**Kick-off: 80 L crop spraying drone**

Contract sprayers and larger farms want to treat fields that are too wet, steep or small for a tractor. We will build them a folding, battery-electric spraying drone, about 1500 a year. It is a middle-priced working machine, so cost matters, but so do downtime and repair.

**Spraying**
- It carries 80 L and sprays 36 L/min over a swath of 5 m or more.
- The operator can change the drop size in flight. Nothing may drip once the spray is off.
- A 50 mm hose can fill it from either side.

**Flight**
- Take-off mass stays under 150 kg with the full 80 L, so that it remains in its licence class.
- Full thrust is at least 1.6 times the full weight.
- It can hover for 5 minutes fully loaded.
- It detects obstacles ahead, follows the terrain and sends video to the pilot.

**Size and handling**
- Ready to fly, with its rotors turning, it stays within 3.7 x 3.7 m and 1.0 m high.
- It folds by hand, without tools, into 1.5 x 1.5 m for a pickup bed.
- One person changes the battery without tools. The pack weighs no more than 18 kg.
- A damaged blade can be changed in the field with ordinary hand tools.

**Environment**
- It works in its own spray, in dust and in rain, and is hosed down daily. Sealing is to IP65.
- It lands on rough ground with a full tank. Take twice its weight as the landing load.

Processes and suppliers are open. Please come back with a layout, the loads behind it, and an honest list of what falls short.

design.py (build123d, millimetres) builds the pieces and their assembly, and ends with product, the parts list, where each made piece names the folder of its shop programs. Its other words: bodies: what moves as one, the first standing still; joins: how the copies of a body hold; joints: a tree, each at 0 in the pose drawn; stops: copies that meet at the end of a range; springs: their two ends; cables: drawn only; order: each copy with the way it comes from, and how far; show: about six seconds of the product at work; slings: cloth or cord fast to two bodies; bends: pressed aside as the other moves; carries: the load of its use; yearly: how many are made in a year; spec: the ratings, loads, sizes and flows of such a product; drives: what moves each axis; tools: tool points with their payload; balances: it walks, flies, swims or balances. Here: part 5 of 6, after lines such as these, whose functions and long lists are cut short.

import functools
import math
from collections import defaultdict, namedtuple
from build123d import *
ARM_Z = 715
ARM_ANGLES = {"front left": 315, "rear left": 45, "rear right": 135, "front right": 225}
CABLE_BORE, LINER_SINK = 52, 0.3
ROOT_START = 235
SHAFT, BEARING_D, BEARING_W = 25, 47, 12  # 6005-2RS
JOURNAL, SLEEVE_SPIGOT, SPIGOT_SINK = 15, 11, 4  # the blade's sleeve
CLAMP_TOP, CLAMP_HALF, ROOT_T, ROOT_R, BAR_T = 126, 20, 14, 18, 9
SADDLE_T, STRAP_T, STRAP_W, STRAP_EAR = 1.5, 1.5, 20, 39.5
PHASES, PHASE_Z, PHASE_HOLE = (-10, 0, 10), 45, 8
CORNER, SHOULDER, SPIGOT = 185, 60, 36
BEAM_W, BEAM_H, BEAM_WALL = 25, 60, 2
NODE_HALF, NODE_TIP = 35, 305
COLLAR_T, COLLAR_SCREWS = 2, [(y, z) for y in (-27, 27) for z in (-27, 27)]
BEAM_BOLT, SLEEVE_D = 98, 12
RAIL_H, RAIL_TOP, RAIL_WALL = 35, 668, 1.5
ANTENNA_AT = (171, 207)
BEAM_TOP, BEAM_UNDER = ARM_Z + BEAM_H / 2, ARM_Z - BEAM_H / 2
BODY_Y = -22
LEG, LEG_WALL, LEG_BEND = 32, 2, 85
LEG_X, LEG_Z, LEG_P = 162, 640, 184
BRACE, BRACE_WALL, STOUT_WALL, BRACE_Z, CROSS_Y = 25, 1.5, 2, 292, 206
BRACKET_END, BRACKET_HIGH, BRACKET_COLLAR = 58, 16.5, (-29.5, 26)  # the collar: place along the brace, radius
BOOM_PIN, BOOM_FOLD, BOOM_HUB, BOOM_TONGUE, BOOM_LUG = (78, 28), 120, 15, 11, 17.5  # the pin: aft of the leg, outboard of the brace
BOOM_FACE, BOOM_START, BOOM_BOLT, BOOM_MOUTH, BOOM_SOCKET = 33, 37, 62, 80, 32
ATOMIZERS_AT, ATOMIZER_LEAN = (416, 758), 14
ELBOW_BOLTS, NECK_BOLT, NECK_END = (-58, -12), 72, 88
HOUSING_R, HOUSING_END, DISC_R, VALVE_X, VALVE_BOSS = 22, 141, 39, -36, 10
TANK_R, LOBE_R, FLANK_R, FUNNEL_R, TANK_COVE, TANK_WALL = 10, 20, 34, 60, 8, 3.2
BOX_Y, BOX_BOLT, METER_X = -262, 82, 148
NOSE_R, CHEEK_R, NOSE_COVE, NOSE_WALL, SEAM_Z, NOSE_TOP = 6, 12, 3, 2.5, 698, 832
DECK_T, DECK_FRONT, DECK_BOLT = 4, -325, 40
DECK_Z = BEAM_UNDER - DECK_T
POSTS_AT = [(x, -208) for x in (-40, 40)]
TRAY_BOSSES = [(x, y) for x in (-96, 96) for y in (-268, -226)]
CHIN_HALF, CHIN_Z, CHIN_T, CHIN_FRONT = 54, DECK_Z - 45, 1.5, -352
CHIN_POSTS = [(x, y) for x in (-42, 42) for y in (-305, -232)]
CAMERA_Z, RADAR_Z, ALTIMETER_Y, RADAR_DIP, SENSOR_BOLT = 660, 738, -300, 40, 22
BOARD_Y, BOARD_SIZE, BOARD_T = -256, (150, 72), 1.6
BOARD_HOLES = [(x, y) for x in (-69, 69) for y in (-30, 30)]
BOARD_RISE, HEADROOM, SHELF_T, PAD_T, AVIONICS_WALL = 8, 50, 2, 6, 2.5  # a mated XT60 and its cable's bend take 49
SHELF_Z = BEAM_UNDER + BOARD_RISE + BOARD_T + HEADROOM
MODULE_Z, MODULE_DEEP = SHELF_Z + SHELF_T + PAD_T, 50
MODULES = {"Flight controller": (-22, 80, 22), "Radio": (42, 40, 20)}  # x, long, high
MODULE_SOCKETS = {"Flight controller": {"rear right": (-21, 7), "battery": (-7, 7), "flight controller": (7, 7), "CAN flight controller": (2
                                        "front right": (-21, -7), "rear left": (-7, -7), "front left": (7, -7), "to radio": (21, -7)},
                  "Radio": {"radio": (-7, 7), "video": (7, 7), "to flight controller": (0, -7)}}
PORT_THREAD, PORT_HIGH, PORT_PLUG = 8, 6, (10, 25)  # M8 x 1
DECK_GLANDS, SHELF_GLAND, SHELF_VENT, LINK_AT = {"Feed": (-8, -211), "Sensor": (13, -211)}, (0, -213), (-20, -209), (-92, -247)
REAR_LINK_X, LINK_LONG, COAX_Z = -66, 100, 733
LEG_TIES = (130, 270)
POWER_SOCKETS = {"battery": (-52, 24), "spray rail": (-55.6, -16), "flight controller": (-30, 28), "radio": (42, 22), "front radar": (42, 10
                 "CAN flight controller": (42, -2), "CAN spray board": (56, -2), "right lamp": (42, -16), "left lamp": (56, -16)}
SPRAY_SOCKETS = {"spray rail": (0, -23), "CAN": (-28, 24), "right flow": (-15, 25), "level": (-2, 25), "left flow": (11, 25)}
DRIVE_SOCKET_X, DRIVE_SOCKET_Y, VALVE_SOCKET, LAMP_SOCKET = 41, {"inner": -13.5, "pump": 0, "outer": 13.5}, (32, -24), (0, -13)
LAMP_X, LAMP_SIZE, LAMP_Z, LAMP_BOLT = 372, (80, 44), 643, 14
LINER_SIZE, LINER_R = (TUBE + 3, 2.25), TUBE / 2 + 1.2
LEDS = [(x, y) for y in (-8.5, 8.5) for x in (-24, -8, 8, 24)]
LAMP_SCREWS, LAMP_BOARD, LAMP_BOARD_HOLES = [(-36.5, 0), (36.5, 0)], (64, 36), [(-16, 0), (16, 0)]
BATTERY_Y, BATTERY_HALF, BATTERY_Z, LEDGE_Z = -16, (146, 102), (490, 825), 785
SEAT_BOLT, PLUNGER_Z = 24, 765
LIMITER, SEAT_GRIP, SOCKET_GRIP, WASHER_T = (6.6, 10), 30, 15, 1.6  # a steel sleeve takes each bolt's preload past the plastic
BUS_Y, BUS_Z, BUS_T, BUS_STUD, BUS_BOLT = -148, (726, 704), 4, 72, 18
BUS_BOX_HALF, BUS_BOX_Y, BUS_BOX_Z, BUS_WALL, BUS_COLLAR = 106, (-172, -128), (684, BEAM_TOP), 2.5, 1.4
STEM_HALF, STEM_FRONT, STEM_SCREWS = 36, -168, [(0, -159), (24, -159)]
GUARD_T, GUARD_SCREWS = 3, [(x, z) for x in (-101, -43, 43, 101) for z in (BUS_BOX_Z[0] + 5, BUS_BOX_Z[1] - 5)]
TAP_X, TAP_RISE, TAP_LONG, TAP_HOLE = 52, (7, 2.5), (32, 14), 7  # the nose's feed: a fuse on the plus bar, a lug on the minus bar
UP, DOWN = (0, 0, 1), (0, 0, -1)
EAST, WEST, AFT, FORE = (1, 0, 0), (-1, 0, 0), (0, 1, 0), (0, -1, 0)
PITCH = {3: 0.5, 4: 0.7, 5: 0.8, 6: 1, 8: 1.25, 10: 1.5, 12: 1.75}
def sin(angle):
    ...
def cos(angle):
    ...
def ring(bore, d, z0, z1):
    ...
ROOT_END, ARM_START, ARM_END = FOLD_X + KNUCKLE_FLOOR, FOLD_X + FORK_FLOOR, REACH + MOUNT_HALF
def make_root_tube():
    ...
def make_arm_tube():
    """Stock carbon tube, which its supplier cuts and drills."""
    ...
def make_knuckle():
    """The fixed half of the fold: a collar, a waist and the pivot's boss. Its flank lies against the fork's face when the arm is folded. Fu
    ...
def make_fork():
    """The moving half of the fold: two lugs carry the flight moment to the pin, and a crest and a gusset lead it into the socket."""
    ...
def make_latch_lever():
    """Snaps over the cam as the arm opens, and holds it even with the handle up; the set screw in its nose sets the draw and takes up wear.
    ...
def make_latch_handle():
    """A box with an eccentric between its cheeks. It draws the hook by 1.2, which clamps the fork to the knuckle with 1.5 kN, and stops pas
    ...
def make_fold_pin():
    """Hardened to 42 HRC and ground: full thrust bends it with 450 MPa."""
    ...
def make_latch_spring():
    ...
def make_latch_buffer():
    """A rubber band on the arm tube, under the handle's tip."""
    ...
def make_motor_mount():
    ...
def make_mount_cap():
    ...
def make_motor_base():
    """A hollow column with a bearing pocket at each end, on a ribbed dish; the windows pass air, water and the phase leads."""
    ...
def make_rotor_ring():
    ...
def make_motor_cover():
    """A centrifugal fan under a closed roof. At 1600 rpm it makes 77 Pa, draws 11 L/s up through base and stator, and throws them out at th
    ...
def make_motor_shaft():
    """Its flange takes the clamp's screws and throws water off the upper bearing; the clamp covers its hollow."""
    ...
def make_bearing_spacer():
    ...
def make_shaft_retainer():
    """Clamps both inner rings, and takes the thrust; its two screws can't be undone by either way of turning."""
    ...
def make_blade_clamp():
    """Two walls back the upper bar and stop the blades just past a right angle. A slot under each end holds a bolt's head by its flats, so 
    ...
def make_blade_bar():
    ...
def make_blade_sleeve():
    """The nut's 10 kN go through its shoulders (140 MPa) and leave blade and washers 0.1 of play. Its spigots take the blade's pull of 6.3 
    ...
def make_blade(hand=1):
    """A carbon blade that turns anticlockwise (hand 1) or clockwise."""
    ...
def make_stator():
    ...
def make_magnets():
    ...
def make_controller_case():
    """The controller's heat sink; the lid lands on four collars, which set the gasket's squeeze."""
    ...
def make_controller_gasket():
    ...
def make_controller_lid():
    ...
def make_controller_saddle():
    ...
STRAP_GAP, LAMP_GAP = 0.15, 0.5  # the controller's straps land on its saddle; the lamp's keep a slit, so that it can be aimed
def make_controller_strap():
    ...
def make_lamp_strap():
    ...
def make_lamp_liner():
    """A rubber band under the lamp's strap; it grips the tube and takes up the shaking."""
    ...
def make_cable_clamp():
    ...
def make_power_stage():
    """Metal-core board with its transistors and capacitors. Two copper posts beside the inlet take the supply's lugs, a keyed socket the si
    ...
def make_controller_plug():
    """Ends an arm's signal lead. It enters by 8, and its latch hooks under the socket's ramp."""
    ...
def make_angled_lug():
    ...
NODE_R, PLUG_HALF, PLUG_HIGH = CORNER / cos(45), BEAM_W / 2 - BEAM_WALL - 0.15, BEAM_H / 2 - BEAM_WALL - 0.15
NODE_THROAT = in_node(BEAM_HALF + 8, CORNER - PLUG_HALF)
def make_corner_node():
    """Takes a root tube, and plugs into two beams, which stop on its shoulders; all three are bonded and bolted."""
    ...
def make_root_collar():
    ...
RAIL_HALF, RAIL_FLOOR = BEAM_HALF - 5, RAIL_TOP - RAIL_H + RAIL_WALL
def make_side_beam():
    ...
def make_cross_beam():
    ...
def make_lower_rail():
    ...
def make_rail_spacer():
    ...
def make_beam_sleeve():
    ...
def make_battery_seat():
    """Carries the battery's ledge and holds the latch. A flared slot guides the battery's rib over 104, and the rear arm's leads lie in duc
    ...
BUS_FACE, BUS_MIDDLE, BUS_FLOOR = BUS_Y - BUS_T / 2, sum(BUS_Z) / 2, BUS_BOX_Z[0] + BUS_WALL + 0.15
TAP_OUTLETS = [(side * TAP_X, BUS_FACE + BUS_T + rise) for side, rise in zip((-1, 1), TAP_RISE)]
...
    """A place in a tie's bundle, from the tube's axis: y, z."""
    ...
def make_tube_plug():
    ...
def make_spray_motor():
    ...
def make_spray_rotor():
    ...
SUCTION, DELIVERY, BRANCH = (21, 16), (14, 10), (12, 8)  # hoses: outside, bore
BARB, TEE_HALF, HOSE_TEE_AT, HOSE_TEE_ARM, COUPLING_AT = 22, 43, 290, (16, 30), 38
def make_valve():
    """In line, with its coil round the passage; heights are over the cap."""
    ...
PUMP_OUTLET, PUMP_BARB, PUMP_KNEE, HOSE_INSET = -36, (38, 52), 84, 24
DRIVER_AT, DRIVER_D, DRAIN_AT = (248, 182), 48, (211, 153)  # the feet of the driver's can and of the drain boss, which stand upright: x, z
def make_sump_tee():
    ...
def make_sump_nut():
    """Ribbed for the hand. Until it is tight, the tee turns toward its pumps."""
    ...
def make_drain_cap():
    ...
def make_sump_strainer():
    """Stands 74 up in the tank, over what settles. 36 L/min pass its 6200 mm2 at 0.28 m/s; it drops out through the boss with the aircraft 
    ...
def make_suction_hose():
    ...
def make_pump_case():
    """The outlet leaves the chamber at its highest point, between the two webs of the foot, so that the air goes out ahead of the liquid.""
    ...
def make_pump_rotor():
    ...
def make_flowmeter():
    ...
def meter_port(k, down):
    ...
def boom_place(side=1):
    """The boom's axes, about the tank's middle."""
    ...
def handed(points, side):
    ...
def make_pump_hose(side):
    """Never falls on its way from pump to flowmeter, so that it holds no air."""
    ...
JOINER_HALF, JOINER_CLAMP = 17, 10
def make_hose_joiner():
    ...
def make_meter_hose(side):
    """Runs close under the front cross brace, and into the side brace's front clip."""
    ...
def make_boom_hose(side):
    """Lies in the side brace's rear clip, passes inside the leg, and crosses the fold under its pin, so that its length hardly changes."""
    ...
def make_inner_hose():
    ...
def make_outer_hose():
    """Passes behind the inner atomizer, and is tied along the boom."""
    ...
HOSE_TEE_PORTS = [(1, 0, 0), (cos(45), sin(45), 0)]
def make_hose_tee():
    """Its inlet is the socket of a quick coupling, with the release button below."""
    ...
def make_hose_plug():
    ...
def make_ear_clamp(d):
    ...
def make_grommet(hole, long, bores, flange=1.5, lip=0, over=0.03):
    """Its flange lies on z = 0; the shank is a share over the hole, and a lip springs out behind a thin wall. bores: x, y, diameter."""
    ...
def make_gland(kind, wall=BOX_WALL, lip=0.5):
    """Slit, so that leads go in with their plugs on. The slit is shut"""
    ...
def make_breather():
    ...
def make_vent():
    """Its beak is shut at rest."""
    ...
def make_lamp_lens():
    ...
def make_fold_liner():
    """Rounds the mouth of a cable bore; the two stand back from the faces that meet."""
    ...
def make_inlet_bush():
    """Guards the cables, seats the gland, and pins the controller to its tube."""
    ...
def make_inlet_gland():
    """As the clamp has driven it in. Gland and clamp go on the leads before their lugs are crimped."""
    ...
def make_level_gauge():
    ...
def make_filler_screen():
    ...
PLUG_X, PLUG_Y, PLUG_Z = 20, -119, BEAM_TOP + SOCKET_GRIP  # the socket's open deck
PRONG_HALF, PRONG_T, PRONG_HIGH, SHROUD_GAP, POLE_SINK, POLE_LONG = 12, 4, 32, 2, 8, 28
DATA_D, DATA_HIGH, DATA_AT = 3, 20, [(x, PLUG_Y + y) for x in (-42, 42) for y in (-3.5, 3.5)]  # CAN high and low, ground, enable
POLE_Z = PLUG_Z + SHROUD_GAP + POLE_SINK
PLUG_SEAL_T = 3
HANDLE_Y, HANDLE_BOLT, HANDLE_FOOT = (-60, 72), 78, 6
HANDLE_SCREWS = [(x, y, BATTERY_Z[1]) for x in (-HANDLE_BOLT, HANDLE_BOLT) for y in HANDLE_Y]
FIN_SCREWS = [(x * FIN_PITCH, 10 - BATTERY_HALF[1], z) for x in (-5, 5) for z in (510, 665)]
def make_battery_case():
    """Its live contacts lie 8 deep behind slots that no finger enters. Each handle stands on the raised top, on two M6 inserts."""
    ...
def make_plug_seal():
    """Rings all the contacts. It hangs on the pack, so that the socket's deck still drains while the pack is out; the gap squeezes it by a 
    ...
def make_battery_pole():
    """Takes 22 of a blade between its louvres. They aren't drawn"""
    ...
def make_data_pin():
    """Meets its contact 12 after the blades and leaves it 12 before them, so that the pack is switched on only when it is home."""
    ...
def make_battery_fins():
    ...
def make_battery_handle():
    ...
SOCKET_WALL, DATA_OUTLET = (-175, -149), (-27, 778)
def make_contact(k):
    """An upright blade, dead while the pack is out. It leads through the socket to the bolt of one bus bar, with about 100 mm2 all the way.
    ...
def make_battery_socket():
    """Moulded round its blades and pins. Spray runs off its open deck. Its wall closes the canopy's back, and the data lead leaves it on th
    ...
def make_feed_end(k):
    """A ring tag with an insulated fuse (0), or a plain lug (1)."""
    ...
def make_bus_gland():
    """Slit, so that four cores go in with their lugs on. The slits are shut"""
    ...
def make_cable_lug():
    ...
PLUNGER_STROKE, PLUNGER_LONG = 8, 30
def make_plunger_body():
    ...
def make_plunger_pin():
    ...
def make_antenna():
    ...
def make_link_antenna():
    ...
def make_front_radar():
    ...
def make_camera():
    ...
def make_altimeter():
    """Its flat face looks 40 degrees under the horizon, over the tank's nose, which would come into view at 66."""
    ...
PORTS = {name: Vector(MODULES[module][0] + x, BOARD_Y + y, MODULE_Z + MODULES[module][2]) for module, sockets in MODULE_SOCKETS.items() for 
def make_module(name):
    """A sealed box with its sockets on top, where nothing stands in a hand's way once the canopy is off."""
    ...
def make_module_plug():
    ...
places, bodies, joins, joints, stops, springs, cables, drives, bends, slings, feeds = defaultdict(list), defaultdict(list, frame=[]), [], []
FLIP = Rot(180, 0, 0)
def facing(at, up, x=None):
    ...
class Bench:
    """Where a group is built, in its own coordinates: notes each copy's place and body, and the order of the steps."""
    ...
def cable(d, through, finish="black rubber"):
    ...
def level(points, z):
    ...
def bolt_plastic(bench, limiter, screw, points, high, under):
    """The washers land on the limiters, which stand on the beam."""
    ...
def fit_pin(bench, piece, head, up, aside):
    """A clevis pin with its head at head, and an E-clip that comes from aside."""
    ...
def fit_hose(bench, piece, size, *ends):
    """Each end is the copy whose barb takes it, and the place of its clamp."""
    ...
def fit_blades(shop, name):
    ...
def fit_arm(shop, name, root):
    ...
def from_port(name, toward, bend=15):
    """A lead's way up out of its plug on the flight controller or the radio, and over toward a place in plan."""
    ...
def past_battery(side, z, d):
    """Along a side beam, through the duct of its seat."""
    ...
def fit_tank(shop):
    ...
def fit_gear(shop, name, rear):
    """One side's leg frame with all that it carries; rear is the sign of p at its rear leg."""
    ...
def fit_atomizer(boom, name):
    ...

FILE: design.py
def fit_boom(shop, name, side):
    tank = shop.on(Pos(0, BODY_Y, 0))
    body, lock, number = f"{name} boom", f"{name} boom lock", 1 if side > 0 else 2
    boom, hinge = tank.aside(boom_place(side), body), Bench(places["Hinge block"][number - 1], steps=shop.steps)
    tube = boom.put("Boom")
    last = boom.put("Screw clip", Pos(HOSE_CLIPS[1], 0, 0), come=WEST, travel=140, fast=(tube, "clamp"))
    boom.screw("Button screw M4x12", [(HOSE_CLIPS[1], -side * CLIP_EAR[1], CLIP_EAR[0])], (0, -side, 0), 2 * CLIP_EAR[1])
    halves = boom.step([boom.copy(piece, facing((BOOM_PLUG_AT, 0, -LEAD_DROP), EAST)) for piece in ("Boom plug", "Boom socket")], WEST, 140)
    first = boom.put("Hose clip", Pos(HOSE_CLIPS[0], 0, 0), come=WEST, travel=140, fast=(tube, "clamp"))
    joins.extend([clip, half, "clamp"] for clip, half in zip((last, first), halves))
    boom.put("Tube plug", facing((BOOM_END, 0, 0), EAST), come=EAST, travel=20, fast=(tube, "press"))
    root = boom.put("Boom root", Rot(90 + 90 * side, 0, 0), come=WEST, travel=60, fast=(tube, "glue"))
    boom.screw("Button screw M4x40", [(BOOM_BOLT, 0, BOOM_SOCKET / 2)], UP, BOOM_SOCKET)
    units, valves = zip(*[fit_atomizer(boom.on(Pos(x, 0, 0)), f"{name} {where}") for where, x in zip(("inner", "outer"), ATOMIZERS_AT)])
    shop.join(f"{name} boom", boom, boom.way(EAST), 100)
    boom = shop.on(boom.at, body)
    fit_pin(hinge, "Boom pin", (*BOOM_PIN, -side * BOOM_LUG), (0, 0, -side), AFT)
    plunger = hinge.on(facing((BOOM_PIN[0], BLOCK_BACK, 0), FORE))
    unit = plunger.step([plunger.copy("Plunger body"), plunger.copy("Plunger pin", body=lock)], UP, 60)
    plunger.joint(lock, lock, (0, 0, 0), UP, "slide", range=[0, PLUNGER_STROKE], holds_by=unit)
    hinge.joint(f"{body} fold", body, (*BOOM_PIN, 0), UP, range=[0, BOOM_FOLD], after={lock: PLUNGER_STROKE}, holds_by=[root, unit[1]])
    stops.append({"joint": f"{body} fold", "at": 0, "between": [root, f"Hinge block-{number}"]})

    fork = boom.on(Pos(HOSE_TEE_AT, 0, -HOSE_DROP))
    tee, plug = fork.step([fork.copy("Hose tee"), fork.copy("Hose plug", facing((0, 0, 0), WEST))], DOWN, 40)
    pump, inlet = tank.on(Rot(0, 0, 90 - 90 * side) * PUMP_PLANE.location), (plug, fork.at * facing((-COUPLING_AT - 8, 0, 0), WEST, DOWN))
    branches = [(tee, fork.at * facing(Vector(way) * (HOSE_TEE_ARM[1] - 6), way, DOWN)) for way in HOSE_TEE_PORTS]
    ports = [(f"Flowmeter-{number}", tank.at * facing(*handed([meter_port(k, 39)], side), UP, FORE)) for k in (0, 1)]
    fit_hose(tank, f"{name.title()} pump hose", DELIVERY, (f"Pump case-{number}", pump.at * Pos(PUMP_OUTLET, 0, sum(PUMP_BARB) / 2) * Rot(0, 0, 180)), ports[0])
    middle = tank.on(facing((side * BRACE_X, 0, BRACE_Z - HOSE_DROP), AFT, (-side, 0, 0)))
    joiner = middle.put("Hose joiner", come=WEST, travel=20)
    fit_hose(tank, f"{name.title()} meter hose", DELIVERY, ports[1], (joiner, middle.at * Pos(0, 0, -JOINER_CLAMP)))
    slings.append([fit_hose(tank, f"{name.title()} boom hose", DELIVERY, (joiner, middle.at * Pos(0, 0, JOINER_CLAMP)), inlet), "frame", body])
    for piece, branch, valve in zip(("Inner hose", "Outer hose"), branches, valves):
        fit_hose(boom, piece, BRANCH, branch, valve)
    boom.put("Tube tie", *[facing((x, 0, 0), EAST, (0, *in_tie(BOOM_BUNDLE, 1))) for x in BOOM_TIES], in_place="tied", fast=(tube, "tie"))
    tank.put("Tube tie", *[facing((side * x, -CROSS_Y, BRACE_Z), EAST, (0, *in_tie(BRACE_BUNDLE, 1))) for x in BRACE_TIES], in_place="tied", fast=("Cross brace-2", "tie"))
    wire_boom(tank, boom, units, name, side)


def wire_boom(tank, boom, units, name, side):
    def along_brace(lane, out, across):
        """From under the spray box, through the front cross brace's two ties and over the pump's hose."""
        y, z = in_tie(BRACE_BUNDLE, out, across)
        return [((side * (76 + lane), -226 - lane, 268), (side * 0.7, 1, 0)), *[((side * x, y - CROSS_Y, z + BRACE_Z), (side, 0, 0)) for x in BRACE_TIES], ((side * 232, y + 20 - CROSS_Y, z + BRACE_Z + 2), (side, 0.8, 0))]

    def to_plug(k):
        """The k-th of a boom's three leads, through the side brace's clips, under the hinge, and round the root's nut."""
        across, down = EYE_LEADS[k]
        x, z, wide = side * BRACE_X - across, BRACE_Z - LEAD_DROP - down, (math.copysign(7, across), 0) if across else (6, 6)
        eyes = [((x, y, z), AFT) for y in (BRACE_CLIPS[0] - 40, BRACE_CLIPS[1] + 10)]
        inside = [((x - side * (HOSE_INSET - 4), y, z - 1), AFT) for y in (190, 300)] + [((x - side * (HOSE_INSET - 10), BRACE_P + BRACKET_END - 4, z - 11), (side * 0.4, 1, 0))]
        fold = [((side * (BRACE_X + BOOM_PIN[1] - 24 - across), BRACE_P + BOOM_PIN[0] + across - 2, BRACE_Z - BOOM_LUG - 5), (side, 0.6, 0))]
        root = [((BOOM_BOLT, wide[0], -LEAD_DROP - wide[1]), EAST)]
        return tank.via(*along_brace(*((0, 14.8, -2.6), (-6, 14.8, 2.6), (6, 19.5, 3.2))[k]), *eyes, *inside, *fold) + boom.via(*root, at_plug(-1, k))

    into = lambda unit: unit.via(((VALVE_X - 23, -4, 67 - HOUSING_END), DOWN), ((VALVE_X - 11, 0, 54 - HOUSING_END), EAST))
    at_plug = lambda end, k: ((BOOM_PLUG_AT + end * BOOM_PLUG_HALF, EYE_LEADS[k][0], -LEAD_DROP - EYE_LEADS[k][1]), EAST)
    tied = lambda out, across: [((x, *in_tie(BOOM_BUNDLE, out, across)), EAST) for x in BOOM_TIES]
    cable(3, tank.via(*from_box((side * VALVE_SOCKET[0], VALVE_SOCKET[1]), side, 2, GLANDS["Boom"][2], 8)) + to_plug(2))
    cable(3, boom.via(at_plug(1, 2), ((245, -11, -28), EAST), ((335, -9, -34), (1, 0, -0.1))) + into(units[0]))
    cable(3, units[0].via(((VALVE_X, 11, 54 - HOUSING_END), AFT)) + boom.via(((412, 27, -62), (0.5, 0, 1)), ((480, 13, -18), (1, 0, 0.3)), *tied(13, -5.2), ((680, -6, -41), (1, -0.2, -0.3))) + into(units[1]))
    for k, (where, unit, x) in enumerate(zip(("inner", "outer"), units, ATOMIZERS_AT)):
        cable(5, tank.via(*from_box((side * DRIVE_SOCKET_X, DRIVE_SOCKET_Y[where]), side, 2, GLANDS["Boom"][k], 17)) + to_plug(k))
        run = [((245, 17, -14), (1, 0.3, 0.3)), ((300, 20, 8), EAST), ((450, 20, 9), EAST), *tied(13.4, 6.8), ((676, 24, -10), (1, 0, -0.6))] if k else [((335, 0, -23), EAST)]
        notch = [((x + LEAD_NOTCH[0] + u, 0, LEAD_NOTCH[1]), EAST) for u in (-14, 9)]
        cable(5, boom.via(at_plug(1, k), *run, *notch) + unit.via(((-5.5, 0, -NECK_BOLT + 6), DOWN), ((-4, 0, MOTOR_LONG - HOUSING_END), DOWN)))
    loop = [((250, -125, 262), (0, 1, -0.9)), ((246, -92, 229), (0.2, 0.5, -0.5)), ((274, -96, 226), (0.6, -1, 0)), ((300, -128, 222), (1, -0.4, -0.1)), ((316, -100, 214), (-0.3, 1, -0.1)), ((276, -48, 208), (-0.7, 1, 0))]  # lets the pump be taken down with its lead on
    lead = [*along_brace(12, 20.5, -2), *zip(*(handed(column, side) for column in zip(*loop))), ((side * DRIVER_AT[0], -DRIVER_D / 2, DRIVER_AT[1] + 22), AFT)]
    cable(6, tank.via(*from_box((side * DRIVE_SOCKET_X, DRIVE_SOCKET_Y["pump"]), side, 1, GLANDS["Pump"][0], 17), *lead))
    lead = [((side * 69, -270, 273), (side, -0.1, 0)), ((side * 86, -268, 292), (side * 0.2, 0, 1)), ((side * (METER_X - 26), -256, 331), (side, 0, 0))]
    cable(4, tank.via(*from_box(SPRAY_SOCKETS[f"{name} flow"], side, 1, GLANDS["Pump"][1]), *lead))


def from_box(socket, side, outlet, bore, plug=7):
    """A lead's way from its socket on the spray board, straight up through its plug, over the board's edge and down through one bore of a gland. The plug isn't drawn"""
    floor = BOX_Z - BOX_DEEP
    start = Vector(socket[0], BOX_Y + socket[1], floor + BOX_WALL + BOX_BOSS + BOARD_T + plug)
    hole = Vector(side * (BOX_OUTLET + bore[0]), BOX_Y + BOX_OUTLETS[outlet] + bore[1], floor)
    end, bend = Vector(hole.X, hole.Y, start.Z), 3 * bore[2]
    way, rise = (end - start).normalized(), Vector(0, 0, bend)
    over = [start + way * bend, end - way * bend] if (end - start).length > 2 * bend + 3 else [(start + end) / 2]
    return [(start - Vector(0, 0, plug * 2 / 3), UP), (start, UP), *[(p + rise, way) for p in over], (end, DOWN), (hole + Vector(0, 0, -5), DOWN)]


def fit_frame(shop):
    frame, nodes = shop.aside(Pos(0, 0, ARM_Z)), {}
    corner = lambda turn: Rot(0, 0, turn + 45) * Pos(NODE_R, 0)
    for name, y, turns in (("front", -CORNER, (270, 180)), ("rear", CORNER, (0, 90))):
        end = frame if name == "front" else frame.aside()
        beam = end.put("Cross beam", Pos(0, y))
        for turn, come in zip(turns, (EAST, WEST)):
            nodes[turn + 45] = end.put("Corner node", corner(turn), come=come, travel=60, fast=(beam, "glue"))
        if name == "front":
            sides = frame.put("Side beam", *[Pos(x, 0) * Rot(0, 0, 90) for x in (CORNER, -CORNER)], come=AFT, travel=60)
    joins.extend([node, sides[cos(angle) < 0], "glue"] for angle, node in nodes.items())
    frame.join("rear beam", end, AFT, 60)
    frame = Bench(steps=frame.steps)
    round_frame = lambda b: [(s * u, t * v) for u, v in ((b, CORNER), (CORNER, b)) for s in (1, -1) for t in (1, -1)]
    for angle, node in nodes.items():
        throat = frame.on(Rot(0, 0, angle))
        throat.put("Arm grommet", facing((NODE_R + NODE_THROAT[0], 0, ARM_Z), WEST), come=WEST, travel=15, fast=(node, "press"))
    sleeves = [*[(x, BATTERY_Y + y) for x in (-CORNER, CORNER) for y in (-SEAT_BOLT, SEAT_BOLT)], (-DECK_BOLT, -CORNER), (DECK_BOLT, -CORNER)]
    frame.put("Beam sleeve", *map(Pos, level(sleeves, BEAM_UNDER)), come=DOWN, travel=70)
    for turn in (0, 180):
        seat = frame.on(Pos(0, BATTERY_Y) * Rot(0, 0, turn) * Pos(CORNER, 0, BEAM_TOP))
        seat.put("Battery seat", travel=130)
        bolt_plastic(seat, "Seat limiter", "Screw M6x100", [(0, y) for y in (-SEAT_BOLT, SEAT_BOLT)], SEAT_GRIP, BEAM_H)
    fit_supply(frame)
    fit_nose(frame)
    frame.put("Rail spacer", *map(Pos, level(round_frame(BEAM_BOLT), RAIL_FLOOR)), come=DOWN, travel=40)
    rail = frame.aside(Pos(0, CORNER, RAIL_TOP - RAIL_H / 2))
    rail.put("Lower rail")
    rail.put("Link antenna", Pos(REAR_LINK_X, 0, -RAIL_H / 2) * FLIP, come=DOWN, travel=20)
    rail.put("Button screw M4x8", Pos(REAR_LINK_X, 0, RAIL_WALL - RAIL_H / 2), travel=RAIL_H + 10)
    frame.join("rear rail", rail, DOWN, 60)
    frame.put("Lower rail", *[Rot(0, 0, turn) * rail.at for turn in (90, 180, 270)], come=DOWN, travel=60)
    frame.screw("Screw M6x120", level(round_frame(BEAM_BOLT), BEAM_TOP), UP, BEAM_TOP - RAIL_TOP + RAIL_H)
    roots = {name: frame.on(Rot(0, 0, angle)).put("Root tube", Pos(ROOT_START, 0, ARM_Z), come=EAST, travel=100, fast=(nodes[angle], "glue")) for name, angle in ARM_ANGLES.items()}
    for angle in nodes:
        tip = frame.on(Rot(0, 0, angle) * Pos(NODE_TIP, 0, ARM_Z))
        tip.put("Root collar", come=EAST, travel=ROOT_END - NODE_TIP + 10)
        tip.screw("Button screw M4x8", [(COLLAR_T, y, z) for y, z in COLLAR_SCREWS], EAST)
    shop.join("frame", frame, UP, 250)
    shop.put("Cable tie", *map(on_leg, LEG_TIES), in_place="tied", fast=("Leg frame-1", "tie"))
    shop.screw("Screw M6x80", [(s * x, t * y, ARM_Z + NODE_HALF) for x, y in SOCKET_BOLTS for s in (1, -1) for t in (1, -1)])
    return roots

def fit_supply(frame):
    supply = frame.aside()
    socket, *_ = supply.step([*map(supply.copy, ("Battery socket", "Plus contact", "Minus contact")), *[supply.copy("Data pin", Pos(x, BATTERY_Y + y, PLUG_Z)) for x, y in DATA_AT]])
    box = supply.put("Bus box", come=DOWN, travel=70, fast=(socket, "glue"))  # bedded in sealant
    supply.screw("Button screw M4x10", level(STEM_SCREWS, BUS_BOX_Z[0]), DOWN)
    for z, way in zip(BUS_Z, (EAST, WEST)):
        bar = supply.aside(facing((0, BUS_FACE, z), AFT, way))
        bar.put("Bus bar")
        for side in (1, -1):
            stud = bar.on(Pos(side * BUS_STUD, 0) * Rot(0, 0, 90 - 90 * side))
            stud.put("Cable lug", Pos(0, 0, BUS_T), travel=20)
            stud.put("Cable lug", FLIP, come=DOWN, travel=20)
            stud.screw("Screw M6x16", [(0, 0, BUS_T + 2)], UP, BUS_T + 4)
        supply.join(f"bus bar {z}", bar, AFT, 60)
        supply.screw("Screw M6x16", [(x, BUS_FACE + BUS_T, z) for x in (-BUS_BOLT, BUS_BOLT)], AFT)
    for (x, y), z, end in zip(TAP_OUTLETS, BUS_Z, ("Feed fuse", "Feed lug")):
        supply.put(end, facing((x, BUS_FACE + BUS_T, z), AFT, DOWN), come=AFT, travel=30, path=[[0, 0, 5], [0, 30, 0]])
        supply.screw("Button screw M4x8", [(x, BUS_FACE + BUS_T + 1, z)], AFT)
        supply.put("Feed grommet", facing((x, y, BUS_BOX_Z[0]), DOWN), come=DOWN, travel=10, fast=(box, "press"))
    for way in (EAST, WEST):
        supply.put("Bus gland", facing((way[0] * BUS_BOX_HALF, BUS_Y, BUS_MIDDLE), way, AFT), come=way, travel=10, fast=(box, "press"))
    back = supply.on(Rot(90, 0, 0))
    back.put("Bus gasket", Pos(0, 0, -BUS_BOX_Y[1] - 2), come=DOWN, travel=10)
    back.put("Bus guard", Pos(0, 0, -BUS_BOX_Y[1] - BUS_COLLAR - GUARD_T), come=DOWN, travel=20)
    back.screw("Tapping screw 3x10", level(GUARD_SCREWS, -BUS_BOX_Y[1] - BUS_COLLAR - GUARD_T), DOWN)
    frame.join("supply", supply, UP, 100)


def fit_nose(frame):
    nose = frame.aside()
    deck = nose.put("Nose deck")
    nose.put("Deck grommet", Pos(*DECK_SLOT[:2], BEAM_UNDER), travel=10, fast=(deck, "press"))
    for kind, at in DECK_GLANDS.items():
        nose.put(f"{kind} gland", Pos(*at, DECK_Z) * FLIP, come=DOWN, travel=10, fast=(deck, "press"))
    nose.put("Link antenna", Pos(*LINK_AT, BEAM_UNDER), travel=20)
    nose.screw("Button screw M4x10", [(*LINK_AT, DECK_Z)], DOWN)
    nose.put("Nose tray", come=DOWN, travel=100)
    nose.screw("Tapping screw 3x10", level(TRAY_BOSSES, BEAM_UNDER))
    nose.put("Front radar", facing((0, DECK_FRONT, RADAR_Z), FORE, EAST), travel=80)
    nose.screw("Button screw M4x10", [(x, DECK_FRONT + DECK_T, RADAR_Z) for x in (-SENSOR_BOLT, SENSOR_BOLT)], AFT)
    nose.put("Canopy post", *map(Pos, level(POSTS_AT, BEAM_UNDER)), travel=30)
    nose.screw("Button screw M5x14", level(POSTS_AT, DECK_Z), DOWN)
    nose.put("Standoff M4x45", *[Pos(x, y, DECK_Z) * FLIP for x, y in CHIN_POSTS], come=DOWN, travel=60)
    chin = nose.aside()
    chin.put("Chin plate")
    chin.put("Altimeter", Pos(0, ALTIMETER_Y, CHIN_Z - CHIN_T), come=DOWN, travel=20)
    chin.screw("Button screw M4x10", [(x, ALTIMETER_Y, CHIN_Z) for x in (-SENSOR_BOLT, SENSOR_BOLT)])
    chin.put("Camera", facing((0, CHIN_FRONT, CAMERA_Z), FORE, EAST), come=FORE, travel=20)
    chin.screw("Button screw M4x10", [(x, CHIN_FRONT + CHIN_T, CAMERA_Z) for x in (-SENSOR_BOLT, SENSOR_BOLT)], AFT)
    nose.join("chin", chin, DOWN, 70)
    nose.screw("Button screw M4x10", level(CHIN_POSTS, CHIN_Z - CHIN_T), DOWN)
    stack = nose.on(Pos(0, BOARD_Y, BEAM_UNDER))
    stack.put("Standoff M3x8", *map(Pos, level(BOARD_HOLES, 0)), travel=20)
    stack.put("Power board", Pos(0, 0, BOARD_RISE), travel=100)
    stack.put("Standoff M3x50", *map(Pos, level(BOARD_HOLES, BOARD_RISE + BOARD_T)), travel=20)
    box = nose.put("Avionics box", travel=160, fast=(deck, "glue"))  # bedded in sealant
    nose.put("Avionics gasket", Pos(0, 0, AVIONICS_TOP), travel=100, fast=(box, "glue"))
    shelf = nose.put("Avionics shelf", Pos(0, 0, SHELF_Z), travel=100)
    nose.put("Shelf gland", Pos(*SHELF_GLAND, SHELF_Z + SHELF_T), travel=10, fast=(shelf, "press"))
    nose.put("Breather", Pos(*SHELF_VENT, SHELF_Z + SHELF_T), travel=10, fast=(shelf, "press"))
    top = nose.on(Pos(0, BOARD_Y, SHELF_Z + SHELF_T))
    top.screw("Button screw M3x6", level(BOARD_HOLES, 0))  # with sealant under their heads
    pad = top.put("Damper pad", travel=60, fast=(shelf, "glue"))
    for module, (x, _, _) in MODULES.items():
        top.put(module, Pos(x, 0, PAD_T), travel=60, fast=(pad, "glue"))
    frame.join("nose", nose, FORE, 120)
    bolt_plastic(frame.on(Pos(0, -CORNER, BEAM_TOP)), "Socket limiter", "Screw M6x90", [(x, 0) for x in (-DECK_BOLT, DECK_BOLT)], SOCKET_GRIP, BEAM_H + DECK_T)
    frame.put("Module plug", *map(Pos, PORTS.values()), travel=20)
    wire_nose(frame)


def backward(points):
    return [(p, -Vector(way)) for p, way in points[::-1]]


def on_leg(s, out=0, across=0):
    """A place s down the front left leg, whose x points ahead and whose z runs down the leg."""
    way = Vector(LEG_WAY.X, -LEG_WAY.Y, LEG_WAY.Z)
    return facing(Vector(LEG_X, BODY_Y - LEG_P, LEG_Z) + way * s, way, way.cross(LEG_NORMAL)) * Pos(out, across)


def wire_nose(frame):
    def to_gland(name, x, y, plug, shift=0):
        """From a socket of the power board, straight up through its plug, and over toward a gland's bore. The plug isn't drawn"""
        u, v = POWER_SOCKETS[name][0] + shift, POWER_SOCKETS[name][1] + BOARD_Y
        z = BEAM_UNDER + BOARD_RISE + BOARD_T
        return [*[((u, v, z + rise), UP) for rise in (plug / 3, plug)], (((u + x) / 2, (v + y) / 2, z + max(plug + 15, 25)), (x - u, y - v, 0))]

    def through_deck(name, gland, k, plug=8, shift=0):
        x, y = (a + b for a, b in zip(DECK_GLANDS[gland], GLANDS[gland][k]))
        return [*to_gland(name, x, y, plug, shift), *[((x, y, z), DOWN) for z in (698, DECK_Z - 4)]]

    def through_shelf(name, k, plug=8):
        x, y = (a + b for a, b in zip(SHELF_GLAND, GLANDS["Shelf"][k]))
        return [*to_gland(name, x, y, plug), *[((x, y, z), UP) for z in (SHELF_Z - 4, SHELF_Z + SHELF_T + 3)]]

    for k, ((x, y), z, long, colour) in enumerate(zip(TAP_OUTLETS, BUS_Z, TAP_LONG, ("red rubber", "black rubber"))):
        side = math.copysign(1, x)
        under = [((x, y, z - long), DOWN), ((x, y, BUS_BOX_Z[0] - 2), DOWN), ((x, -160, 672), FORE), ((x, -192, 674.5), FORE), ((side * 26 - 4, -212 + 4 * k, 659), (-side, 0, 0))]
        cable(4, frame.via(*under, *backward(through_deck("battery", "Feed", 1 + k, 28, -3.6 * side))), colour)
    z, front = MODULE_Z + 10, BOARD_Y - MODULE_DEEP / 2
    for k, (name, plug) in enumerate((("CAN flight controller", 8), ("flight controller", 16), ("radio", 8))):
        way = through_shelf(name, k, plug)
        bore = way[-1][0][:2]
        cable(4, frame.via(*way, ((*bore, PORTS[name].Z + PORT_PLUG[1]), UP), *backward(from_port(name, bore))))
    over = [((12, -214, z + 6), (0.4, -0.4, 1)), ((17, -240, z + 18), FORE), ((17, -275, z + 18), FORE)]
    cable(4, frame.via(*through_shelf("front radar", 3), *over, ((44, -312, 763), (0.4, -1, -0.6)), ((48, -328, RADAR_Z + 2), FORE), ((36, -336, RADAR_Z), WEST)))
    there, back = PORTS["to flight controller"], PORTS["to radio"]
    cable(4, frame.via(*from_port("to radio", tuple(there)), *backward(from_port("to flight controller", tuple(back)))))
    outlet = (DATA_OUTLET[0], SOCKET_WALL[0], DATA_OUTLET[1])
    cable(4, frame.via(*from_port("battery", outlet), ((outlet[0], -205, 796), (0, 0.6, -1)), (outlet, AFT)))
    cable(4, frame.via(*through_deck("camera", "Sensor", 3), ((-2.5, -250, CAMERA_Z + 3), FORE), ((-2.5, CHIN_FRONT, CAMERA_Z), FORE)))
    video = [((2.5, CHIN_FRONT, CAMERA_Z), AFT), ((8, -262, CAMERA_Z + 4), AFT), ((34, -214, CAMERA_Z), (1, 0.5, 0)), *[((*DECK_SLOT[:2], w), UP) for w in (DECK_Z - 4, z + 28)]]
    cable(4, frame.via(*video, *backward(from_port("video", DECK_SLOT))))
    cable(4, frame.via(*through_deck("altimeter", "Sensor", 2), ((6, -250, CAMERA_Z - 4), FORE), *[((0, ALTIMETER_Y + 12, w), DOWN) for w in (CHIN_Z + 4, CHIN_Z - CHIN_T)]))
    for name, side, k in (("left", 1, 0), ("right", -1, 4)):
        lamp = frame.on(Pos(side * LAMP_X * cos(45), -LAMP_X * sin(45), LAMP_Z))
        run = [((side * 44, -211, 637), (side, 0, 0)), ((side * 84, -222, 638), (side, -0.5, 0.2)), ((side * 135, -250, 660), (side, 0, 0))]
        inside = [((0, y, 0), FORE) for y in (16, LAMP_FLOOR - 1)] + [((LAMP_SOCKET[0], LAMP_FLOOR - 4, LAMP_SOCKET[1] + 5), DOWN)]
        cable(3, frame.via(*through_deck(f"{name} lamp", "Sensor", k), *run) + lamp.via(((side * -22, 36, 0), (side, 0, 0)), *inside))
        cable(3, frame.via(((side * 14 - 22, front, z), FORE), ((side * 66, -296, z - 4), (side, 0, 0)), ((side * 106, -262, z), AFT), ((side * 116, -204, 757), (side, 0.5, 0)),
                           ((side * (ANTENNA_AT[0] - 17), -ANTENNA_AT[1] + 4, 758), (side, -0.3, 0))))
    x, y = LINK_AT
    cable(3, frame.via(((50, front, z - 7), FORE), ((28, -307, z - 7), WEST), ((-60, -305, z - 10), (-1, 0.1, -0.2)), ((x, -288, 728), (-0.2, 0.3, -1)), ((x, y - 6, BEAM_UNDER + 14), AFT)))
    round_nose = [((34, front, z + 3), FORE), ((18, -302, z + 3), WEST), ((-64, -296, z + 3), WEST), ((-101, -262, z + 5), AFT), ((-101, -172, 752), (-0.4, 1, 0)), ((-126, -138, 741), (-1, 0.8, -0.4))]
    to_rail = [((-146, 104, 722), (0.4, 1, -0.6)), ((-104, 160, 650), (0.4, 0.3, -1)), ((REAR_LINK_X - 6, CORNER, RAIL_TOP - RAIL_H - 14), EAST)]
    cable(3, frame.via(*round_nose, *past_battery(-1, COAX_Z, 3), *to_rail))
    tank = frame.on(Pos(0, BODY_Y, 0))
    for name, socket_name, d, side, gland, k, across, plug in (("spray rail", "spray rail", 7, 1, "Feed", 0, 2.6, 28), ("CAN spray board", "CAN", 4, -1, "Sensor", 1, -3.6, 8)):
        down, apart = through_deck(name, gland, k, plug), Vector(0, 3 * side - 3)
        tied = [(on_leg(s, LEG / 2 + d / 2, across).position, on_leg(1).position - on_leg(0).position) for s in (LEG_TIES[0], sum(LEG_TIES) / 2, LEG_TIES[1])]
        leg = [(Vector(down[-1][0]) + Vector(0, 0, -37), DOWN), (Vector(44, -232, 606) + apart, EAST), (Vector(156, -250, 572) + apart, (0.9, -0.2, -0.7)), *tied,
               (Vector(240, -326, 330) + apart, (-0.3, 0, -1)), (Vector(170, -316, 256) + apart, WEST), ((side * BOX_OUTLET + 31, -309 + 3 * side, 258), (-1, 0.1, 0.2))]
        cable(d, frame.via(*down, *leg) + tank.via(*backward(from_box(SPRAY_SOCKETS[socket_name], side, 0, GLANDS["Supply" if side > 0 else "Signal"][0], plug))))
    gauge = GAUGE_AT + FUNNEL_FRONT * 27.5
    cable(4, tank.via((gauge, FUNNEL_FRONT), ((-20, gauge.Y - 50, gauge.Z - 20), (-0.4, -1, 0.3)), ((-52, -282, 256), UP), *backward(from_box(SPRAY_SOCKETS["level"], -1, 0, GLANDS["Signal"][1]))))


def fit_lamp(shop, name, root):
    band = shop.on(Rot(0, 0, ARM_ANGLES[name]) * Pos(LAMP_X, 0, ARM_Z))
    liner = band.put("Lamp liner", come=EAST, travel=160, fast=(root, "press"))
    lamp = band.aside(Pos(0, 0, LAMP_Z - ARM_Z) * Rot(0, 0, -ARM_ANGLES[name]))
    housing = lamp.put("Lamp housing")
    lamp.put("Lamp grommet", facing((0, LAMP_DEEP / 2, 0), AFT), come=AFT, travel=15, fast=(housing, "press"))
    face = lamp.on(Rot(90, 0, 0))
    face.put("Lamp board", Pos(0, 0, -LAMP_FLOOR), travel=20)
    face.screw("Button screw M3x6", level(LAMP_BOARD_HOLES, BOARD_T - LAMP_FLOOR))
    optics = face.aside(Pos(0, 0, LAMP_DEEP / 2))
    pane = optics.put("Lamp pane", fast=(housing, "glue"))  # bedded in sealant
    optics.put("Lamp lens", *map(Pos, level(LEDS, 0)), come=DOWN, travel=10, fast=(pane, "glue"))
    face.join(f"{name} optics", optics, UP, 20)
    face.put("Lamp mask", Pos(0, 0, LAMP_DEEP / 2 + 2), travel=20)
    face.screw("Button screw M3x10", level(LAMP_SCREWS, LAMP_DEEP / 2 + 3.5))
    lamp.put("Lamp saddle", Pos(0, 0, LAMP_TOP) * Rot(0, 0, ARM_ANGLES[name]), travel=20)
    lamp.screw("Button screw M4x12", [(x, 0, LAMP_TOP + 4) for x in LAMP_NECK_SCREWS])
    band.join(f"{name} lamp", lamp, DOWN, 40)
    band.put("Lamp strap", FLIP, travel=80, fast=(liner, "clamp"))
    band.screw("Button screw M4x8", [(0, y, LAMP_GAP + STRAP_T - LINER_R) for y in (-STRAP_EAR, STRAP_EAR)])


def fit_top(shop):
    hood = shop.aside()
    canopy = hood.put("Canopy")
    face = hood.on(FACE_PLANE.offset(-NOSE_WALL).location)
    pane = face.put("Radar pane", Pos(0, 0, -1.5), come=DOWN, travel=30, fast=(canopy, "glue"))
    face.put("Radar bezel", travel=20, fast=(pane, "glue"))
    shop.join("canopy", hood, UP, 160)
    shop.screw("Button screw M5x14", level(POSTS_AT, NOSE_TOP))
    shop.put("Antenna", *[Pos(side * ANTENNA_AT[0], -ANTENNA_AT[1], ARM_Z + NODE_HALF) for side in (1, -1)], travel=90)
    bay = shop.on(Pos(0, BATTERY_Y, 0))
    pack = bay.aside(body="battery")
    case, *_ = pack.step([pack.copy("Battery case"), *[pack.copy("Battery pole", Pos(x, PLUG_Y, POLE_Z)) for x in (PLUG_X, -PLUG_X)], *[pack.copy("Data contact", Pos(*at, POLE_Z)) for at in DATA_AT]])
    pack.put("Plug seal", Pos(0, 0, PLUG_Z + SHROUD_GAP - PLUG_SEAL_T), come=DOWN, travel=30, fast=(case, "glue"))
    pack.put("Battery fins", come=FORE, travel=30)
    pack.screw("Button screw M4x10", [(x, y - 2, z) for x, y, z in FIN_SCREWS], FORE)
    pack.put("Battery handle", *[Pos(0, y, BATTERY_Z[1]) for y in HANDLE_Y], travel=20)
    pack.screw("Button screw M6x16", [(x, y, z + HANDLE_FOOT) for x, y, z in HANDLE_SCREWS])
    bay.join("battery", pack, UP, 380)
    for name, turn in (("left", 0), ("right", 180)):
        plunger, joint = bay.on(Rot(0, 0, turn) * facing((CORNER + BEAM_W / 2, 0, PLUNGER_Z), EAST)), f"{name} battery latch"
        unit = plunger.step([plunger.copy("Plunger body"), plunger.copy("Plunger pin", body=joint)], UP, 60)
        plunger.joint(joint, joint, (0, 0, 0), UP, "slide", range=[0, PLUNGER_STROKE], holds_by=unit)
    bay.joint("battery", "battery", (0, 0, LEDGE_Z), UP, "slide", range=[0, 330], comes_out=True, holds_by=[case, unit[1]], after={f"{name} battery latch": PLUNGER_STROKE for name in ("left", "right")})
    stops.append({"joint": "battery", "at": 0, "between": [case, "Battery seat-1"]})


shop = Bench()
fit_tank(shop)
for side_name, sign in (("left", 1), ("right", -1)):
    fit_gear(shop, side_name, sign)
root_tubes = fit_frame(shop)
for arm_name, root_tube in root_tubes.items():
    if "front" in arm_name:
        fit_lamp(shop, arm_name, root_tube)
    fit_arm(shop, arm_name, root_tube)
for side_name, sign in (("left", 1), ("right", -1)):
    fit_boom(shop, side_name, sign)
fit_top(shop)
for arm_name in ARM_ANGLES:
    fit_blades(shop, arm_name)


def copies(piece, shape):
    return [place * shape for place in places[piece]]


if __name__ == "__main__":
    assembly = Compound(children=[
        *copies("Tank", make_tank()),  # Tank
        *copies("Sump boss", make_sump_boss()),  # Sump boss
        *copies("Tank insert", make_tank_insert()),  # Tank insert
        *copies("Belly guard", make_belly_guard()),  # Belly guard
        *copies("Gauge grommet", make_grommet(GAUGE_HOLE, TANK_WALL + 0.3, [(0, 0, 15.5)], lip=0.7)),  # Gauge grommet
        *copies("Level gauge", make_level_gauge()),  # Level gauge
        *copies("Sump seal", make_sump_seal()),  # Sump seal
        *copies("Sump tee", make_sump_tee()),  # Sump tee
        *copies("Sump nut", make_sump_nut()),  # Sump nut
        *copies("Drain cap", make_drain_cap()),  # Drain cap
        *copies("Sump strainer", make_sump_strainer()),  # Sump strainer
        *copies("Spray box", make_spray_box()),  # Spray box
        *copies("Supply gland", make_gland("Supply")),  # Supply gland
        *copies("Pump gland", make_gland("Pump")),  # Pump gland
        *copies("Boom gland", make_gland("Boom")),  # Boom gland
        *copies("Signal gland", make_gland("Signal")),  # Signal gland
        *copies("Breather", make_breather()),  # Breather
        *copies("Spray board", make_spray_board()),  # Spray board
        *copies("Box gasket", make_box_gasket()),  # Box gasket
        *copies("Box lid", make_box_lid()),  # Box lid
        *copies("Flowmeter", make_flowmeter()),  # Flowmeter
        *copies("Pump case", make_pump_case()),  # Pump case
        *copies("Pump rotor", make_pump_rotor()),  # Pump rotor
        *copies("Suction hose", make_suction_hose()),  # Suction hose
        *copies("Filler screen", make_filler_screen()),  # Filler screen
        *copies("Lid bracket", make_lid_bracket()),  # Lid bracket
        *copies("Lid", make_lid()),  # Lid
        *copies("Lid gasket", make_lid_gasket()),  # Lid gasket
        *copies("Vent", make_vent()),  # Vent
        *copies("Lid bar", make_lid_bar()),  # Lid bar
        *copies("Lid catch", make_lid_catch()),  # Lid catch
        *copies("Lid pin", make_clevis_pin(*PINS["Lid pin"])),  # Lid pin
        *copies("Boom pin", make_clevis_pin(*PINS["Boom pin"])),  # Boom pin
        *copies("Leg frame", make_leg_frame()),  # Leg frame
        *copies("Rear left socket", make_rear_left_socket()),  # Rear left socket
        *copies("Foot", make_foot()),  # Foot
        *copies("Front left socket", make_front_left_socket()),  # Front left socket
        *copies("Side brace", make_side_brace()),  # Side brace
        *copies("Hinge block", make_hinge_block()),  # Hinge block
        *copies("Boom bracket A", make_boom_bracket_a()),  # Boom bracket A
        *copies("Boom bracket B", make_boom_bracket_b()),  # Boom bracket B
        *copies("Tank saddle", make_tank_saddle()),  # Tank saddle
        *copies("Cross brace", make_cross_brace()),  # Cross brace
        *copies("Cross tee", make_cross_tee()),  # Cross tee
        *copies("Leg tee B", make_leg_tee_b()),  # Leg tee B
        *copies("Leg tee A", make_leg_tee_a()),  # Leg tee A
        *copies("Front right socket", make_front_right_socket()),  # Front right socket
        *copies("Rear right socket", make_rear_right_socket()),  # Rear right socket
        *copies("Cross beam", make_cross_beam()),  # Cross beam
        *copies("Corner node", make_corner_node()),  # Corner node
        *copies("Side beam", make_side_beam()),  # Side beam
        *copies("Arm grommet", make_grommet(CABLE_BORE, 8, [(0, 0, 45)], 1)),  # Arm grommet
        *copies("Beam sleeve", make_beam_sleeve()),  # Beam sleeve
        *copies("Battery seat", make_battery_seat()),  # Battery seat
        *copies("Seat limiter", ring(*LIMITER, 0, SEAT_GRIP)),  # Seat limiter
        *copies("Battery socket", make_battery_socket()),  # Battery socket
        *copies("Socket limiter", ring(*LIMITER, 0, SOCKET_GRIP)),  # Socket limiter
        *copies("Data pin", make_data_pin()),  # Data pin
        *copies("Plus contact", make_contact(0)),  # Plus contact
        *copies("Minus contact", make_contact(1)),  # Minus contact
        *copies("Bus box", make_bus_box()),  # Bus box
        *copies("Bus bar", make_bus_bar()),  # Bus bar
        *copies("Cable lug", make_cable_lug()),  # Cable lug
        *copies("Feed fuse", make_feed_end(0)),  # Feed fuse
        *copies("Feed lug", make_feed_end(1)),  # Feed lug
        *copies("Feed grommet", make_grommet(TAP_HOLE, BUS_WALL, [(0, 0, 4)], lip=0.4, over=0.07)),  # Feed grommet
        *copies("Bus gland", make_bus_gland()),  # Bus gland
        *copies("Bus gasket", make_bus_gasket()),  # Bus gasket
        *copies("Bus guard", make_bus_guard()),  # Bus guard
        *copies("Nose deck", make_nose_deck()),  # Nose deck
        *copies("Deck grommet", make_grommet(DECK_SLOT[2], DECK_T, [(0, 0, 8.5)], lip=0.6)),  # Deck grommet
        *copies("Feed gland", make_gland("Feed", DECK_T, 0)),  # Feed gland
        *copies("Sensor gland", make_gland("Sensor", DECK_T, 0)),  # Sensor gland
        *copies("Nose tray", make_nose_tray()),  # Nose tray
        *copies("Front radar", make_front_radar()),  # Front radar
        *copies("Canopy post", make_canopy_post()),  # Canopy post
        *copies("Chin plate", make_chin_plate()),  # Chin plate
        *copies("Altimeter", make_altimeter()),  # Altimeter
        *copies("Camera", make_camera()),  # Camera
        *copies("Power board", make_power_board()),  # Power board
        *copies("Avionics box", make_avionics_box()),  # Avionics box
        *copies("Avionics gasket", make_avionics_gasket()),  # Avionics gasket
        *copies("Avionics shelf", make_avionics_shelf()),  # Avionics shelf
        *copies("Shelf gland", make_gland("Shelf", SHELF_T)),  # Shelf gland
        *copies("Damper pad", make_damper_pad()),  # Damper pad
        *copies("Flight controller", make_module("Flight controller")),  # Flight controller
        *copies("Radio", make_module("Radio")),  # Radio
        *copies("Module plug", make_module_plug()),  # Module plug
        *copies("Link antenna", make_link_antenna()),  # Link antenna
        *copies("Rail spacer", make_rail_spacer()),  # Rail spacer
        *copies("Lower rail", make_lower_rail()),  # Lower rail
        *copies("Root tube", make_root_tube()),  # Root tube
        *copies("Root collar", make_root_collar()),  # Root collar
        *copies("Cable tie", make_leg_tie()),  # Cable tie
        *copies("Lamp liner", make_lamp_liner()),  # Lamp liner
        *copies("Lamp housing", make_lamp_housing()),  # Lamp housing
        *copies("Lamp grommet", make_grommet(5, 11, [(0, 0, 3)])),  # Lamp grommet
        *copies("Lamp board", make_lamp_board()),  # Lamp board
        *copies("Lamp pane", make_lamp_pane()),  # Lamp pane
        *copies("Lamp lens", make_lamp_lens()),  # Lamp lens
        *copies("Lamp mask", make_lamp_mask()),  # Lamp mask
        *copies("Lamp saddle", make_lamp_saddle()),  # Lamp saddle
        *copies("Lamp strap", make_lamp_strap()),  # Lamp strap
        *copies("Knuckle", make_knuckle()),  # Knuckle
        *copies("Fold bush", make_fold_bush()),  # Fold bush
        *copies("Fold liner", make_fold_liner()),  # Fold liner
        *copies("Latch spring", make_latch_spring()),  # Latch spring
        *copies("Latch lever", make_latch_lever()),  # Latch lever
        *copies("Latch handle", make_latch_handle()),  # Latch handle
        *copies("Lever pin", make_clevis_pin(*PINS["Lever pin"])),  # Lever pin
        *copies("Arm tube", make_arm_tube()),  # Arm tube
        *copies("Latch buffer", make_latch_buffer()),  # Latch buffer
        *copies("Fork", make_fork()),  # Fork
        *copies("Motor mount", make_motor_mount()),  # Motor mount
        *copies("Motor base", make_motor_base()),  # Motor base
        *copies("Bearing outer ring", ring(32.1, BEARING_D, 0, BEARING_W)),  # Bearing outer ring
        *copies("Bearing inner ring", ring(SHAFT, 32, 0, BEARING_W)),  # Bearing inner ring
        *copies("Bearing spacer", make_bearing_spacer()),  # Bearing spacer
        *copies("Stator", make_stator()),  # Stator
        *copies("Motor shaft", make_motor_shaft()),  # Motor shaft
        *copies("Shaft retainer", make_shaft_retainer()),  # Shaft retainer
        *copies("Rotor ring", make_rotor_ring()),  # Rotor ring
        *copies("Magnets", make_magnets()),  # Magnets
        *copies("Motor cover", make_motor_cover()),  # Motor cover
        *copies("Blade clamp", make_blade_clamp()),  # Blade clamp
        *copies("Mount cap", make_mount_cap()),  # Mount cap
        *copies("Controller case", make_controller_case()),  # Controller case
        *copies("Phase grommet", make_grommet(PHASE_HOLE, 19, [(0, 0, 6)], 0.8)),  # Phase grommet
        *copies("Inlet bush", make_inlet_bush()),  # Inlet bush
        *copies("Inlet gland", make_inlet_gland()),  # Inlet gland
        *copies("Power stage", make_power_stage()),  # Power stage
        *copies("Cable clamp", make_cable_clamp()),  # Cable clamp
        *copies("Angled lug", make_angled_lug()),  # Angled lug
        *copies("Controller plug", make_controller_plug()),  # Controller plug
        *copies("Controller gasket", make_controller_gasket()),  # Controller gasket
        *copies("Controller lid", make_controller_lid()),  # Controller lid
        *copies("Controller saddle", make_controller_saddle()),  # Controller saddle
        *copies("Controller strap", make_controller_strap()),  # Controller strap
        *copies("Fold pin", make_fold_pin()),  # Fold pin
        *copies("Catch pin", make_clevis_pin(*PINS["Catch pin"])),  # Catch pin
        *copies("Boom", make_boom()),  # Boom
        *copies("Hose clip", make_hose_clip()),  # Hose clip
        *copies("Screw clip", make_screw_clip()),  # Screw clip
        *copies("Tube tie", make_tube_tie()),  # Tube tie
        *copies("Boom plug", make_boom_plug(1)),  # Boom plug
        *copies("Boom socket", make_boom_plug(-1)),  # Boom socket
        *copies("Tube plug", make_tube_plug()),  # Tube plug
        *copies("Boom root", make_boom_root()),  # Boom root
        *copies("Atomizer cap", make_atomizer_cap()),  # Atomizer cap
        *copies("Spray motor", make_spray_motor()),  # Spray motor
        *copies("Spray rotor", make_spray_rotor()),  # Spray rotor
        *copies("Valve", make_valve()),  # Valve
        *copies("Atomizer housing", make_atomizer_housing()),  # Atomizer housing

        *copies("Spray disc", make_spray_disc()),  # Spray disc
        *copies("Disc pin", ring(1.2, DISC_PIN + 0.04, 0, DISC_PIN_LONG)),  # Disc pin
        *copies("Elbow B", make_elbow_b()),  # Elbow B
        *copies("Lead sleeve", ring(5, 7.2, -7, 7)),  # Lead sleeve
        *copies("Elbow A", make_elbow_a()),  # Elbow A
        *copies("Hose tee", make_hose_tee()),  # Hose tee
        *copies("Hose plug", make_hose_plug()),  # Hose plug
        *copies("Left pump hose", make_pump_hose(1)),  # Left pump hose
        *copies("Left boom hose", make_boom_hose(1)),  # Left boom hose
        *copies("Hose joiner", make_hose_joiner()),  # Hose joiner
        *copies("Left meter hose", make_meter_hose(1)),  # Left meter hose
        *copies("Right meter hose", make_meter_hose(-1)),  # Right meter hose
        *copies("Inner hose", make_inner_hose()),  # Inner hose
        *copies("Outer hose", make_outer_hose()),  # Outer hose
        *copies("Right pump hose", make_pump_hose(-1)),  # Right pump hose
        *copies("Right boom hose", make_boom_hose(-1)),  # Right boom hose
        *copies("Canopy", make_canopy()),  # Canopy
        *copies("Radar pane", make_radar_pane()),  # Radar pane
        *copies("Radar bezel", make_radar_bezel()),  # Radar bezel
        *copies("Antenna", make_antenna()),  # Antenna
        *copies("Battery case", make_battery_case()),  # Battery case
        *copies("Battery pole", make_battery_pole()),  # Battery pole
        *copies("Data contact", ring(DATA_D, DATA_D + 2, 0, DATA_HIGH)),  # Data contact
        *copies("Plug seal", make_plug_seal()),  # Plug seal
        *copies("Battery fins", make_battery_fins()),  # Battery fins
        *copies("Battery handle", make_battery_handle()),  # Battery handle
        *copies("Plunger body", make_plunger_body()),  # Plunger body
        *copies("Plunger pin", make_plunger_pin()),  # Plunger pin
        *copies("Blade washer", ring(JOURNAL + 0.2, 2 * ROOT_R, 0, 1)),  # Blade washer
        *copies("Blade sleeve", make_blade_sleeve()),  # Blade sleeve
        *copies("Blade CW", make_blade(-1)),  # Blade CW
        *copies("Blade bar", make_blade_bar()),  # Blade bar
        *copies("Blade bolt", make_blade_bolt()),  # Blade bolt
        *copies("Blade CCW", make_blade(1)),  # Blade CCW
        *copies("Button screw M3x10", make_button_screw(3, 10)),  # Button screw M3x10
        *copies("Button screw M3x6", make_button_screw(3, 6)),  # Button screw M3x6
        *copies("Button screw M4x10", make_button_screw(4, 10)),  # Button screw M4x10
        *copies("Button screw M4x12", make_button_screw(4, 12)),  # Button screw M4x12
        *copies("Button screw M4x40", make_button_screw(4, 40)),  # Button screw M4x40
        *copies("Button screw M4x8", make_button_screw(4, 8)),  # Button screw M4x8
        *copies("Button screw M5x14", make_button_screw(5, 14)),  # Button screw M5x14
        *copies("Button screw M5x40", make_button_screw(5, 40)),  # Button screw M5x40
        *copies("Button screw M6x16", make_button_screw(6, 16)),  # Button screw M6x16
        *copies("Button screw M6x20", make_button_screw(6, 20)),  # Button screw M6x20
        *copies("E-clip 5", make_e_clip(6)),  # E-clip 5
        *copies("E-clip 6", make_e_clip(8)),  # E-clip 6
        *copies("E-clip 8", make_e_clip(10)),  # E-clip 8
        *copies("E-clip 9", make_e_clip(12)),  # E-clip 9
        *copies("Ear clamp 12", make_ear_clamp(12)),  # Ear clamp 12
        *copies("Ear clamp 14", make_ear_clamp(14)),  # Ear clamp 14
        *copies("Ear clamp 21", make_ear_clamp(21)),  # Ear clamp 21
        *copies("Lock nut M4", make_lock_nut(4)),  # Lock nut M4
        *copies("Lock nut M5", make_lock_nut(5)),  # Lock nut M5
        *copies("Lock nut M6", make_lock_nut(6)),  # Lock nut M6
        *copies("Lock nut M8", make_lock_nut(8)),  # Lock nut M8
        *copies("Screw M3x16", make_screw(3, 16)),  # Screw M3x16
        *copies("Screw M4x40", make_screw(4, 40)),  # Screw M4x40
        *copies("Screw M6x100", make_screw(6, 100)),  # Screw M6x100
        *copies("Screw M6x12", make_screw(6, 12)),  # Screw M6x12
        *copies("Screw M6x120", make_screw(6, 120)),  # Screw M6x120
        *copies("Screw M6x16", make_screw(6, 16)),  # Screw M6x16
        *copies("Screw M6x20", make_screw(6, 20)),  # Screw M6x20
        *copies("Screw M6x50", make_screw(6, 50)),  # Screw M6x50
        *copies("Screw M6x80", make_screw(6, 80)),  # Screw M6x80
        *copies("Screw M6x90", make_screw(6, 90)),  # Screw M6x90
        *copies("Set screw M8x16", make_set_screw(8, 16)),  # Set screw M8x16
        *copies("Set screw M8x8", make_set_screw(8, 8)),  # Set screw M8x8
        *copies("Standoff M3x50", make_standoff(3, 50)),  # Standoff M3x50
        *copies("Standoff M3x8", make_standoff(3, 8)),  # Standoff M3x8
        *copies("Standoff M4x45", make_standoff(4, 45)),  # Standoff M4x45
        *copies("Tapping screw 3x10", make_tapping_screw(3, 10)),  # Tapping screw 3x10
        *copies("Tapping screw 4.2x13", make_tapping_screw(4.2, 13)),  # Tapping screw 4.2x13
        *copies("Washer M6", ring(6.4, 12, 0, WASHER_T)),  # Washer M6
        *copies("Washer M8", ring(8.4, 16, 0, WASHER_T)),  # Washer M8
    ])


# ---------------------------------------------------------------- product
def made(material, finish, *names, **more):
    return {name: {"folder": name.lower().replace(" ", "_"), "material": material, "finish": finish, **more} for name in names}


def bought(name, material, finish, grams, *threads, **more):
    return {"bought": name, "material": material, "finish": finish, "grams": grams, **({"threads": list(threads)} if threads else {}), **more}


def thread(male, d, a, b, pitch=None):
    return {"male": male, "d": d, "pitch": pitch or PITCH[d], "from": list(a), "to": list(b)}


def tapped(d, points, along, depth):
    return [thread(False, d, p, Vector(p) + Vector(along) * depth) for p in points]


def ports(module):
    high = MODULES[module][2]
    return [thread(True, PORT_THREAD, (x, y, high), (x, y, high + PORT_HIGH), 1) for x, y in MODULE_SOCKETS[module].values()]


def hose(size, length, finish="#e8e8e4 rubber"):
    d, bore = size
    return bought(f"braided silicone hose {bore} x {d}, {length} long", "silicone", finish, round(length * (d * d - bore * bore) / 1100), tube=d)


def standoff(d, length):
    return bought(f"hexagon standoff M{d} x {length}, male and female", "stainless steel 303", "stainless steel", round(length * d * d / 48, 1), thread(True, d, (0, 0, 0), (0, 0, -6)), thread(False, d, (0, 0, length), (0, 0, max(1, length - 10))))


BLACK, POWDERED, PLASTIC, STAINLESS = "#1d1d1f anodised", "#1d1d1f paint", "#19191b plastic", "stainless steel"
STANDARDS = {"Screw": "ISO4762", "Button screw": "ISO7380", "Lock nut": "ISO10511", "Set screw": "ISO4026", "Tapping screw": "TAPPING"}
SENSOR_HOLES = [(x, 0, 0) for x in (-SENSOR_BOLT, SENSOR_BOLT)]
BATTERY = "lithium flight battery 18S 68.4 V 34 Ah, with fuse, precharging switch, recessed contacts, and management board with shunt, thermistors and CAN"
SOCKET = "battery connector, aircraft side: two blades 4 x 24, 500 A continuous, 1000 A for 10 s, and four data pins with their lead"
PUMP = "impeller pump 18 L/min 3 bar with brushless motor and driver, 68 V 250 W"
SPRAY_MOTOR = "sealed brushless motor 28 x 42 with driver, 68 V 120 W, stainless bearings and cross-drilled shaft"
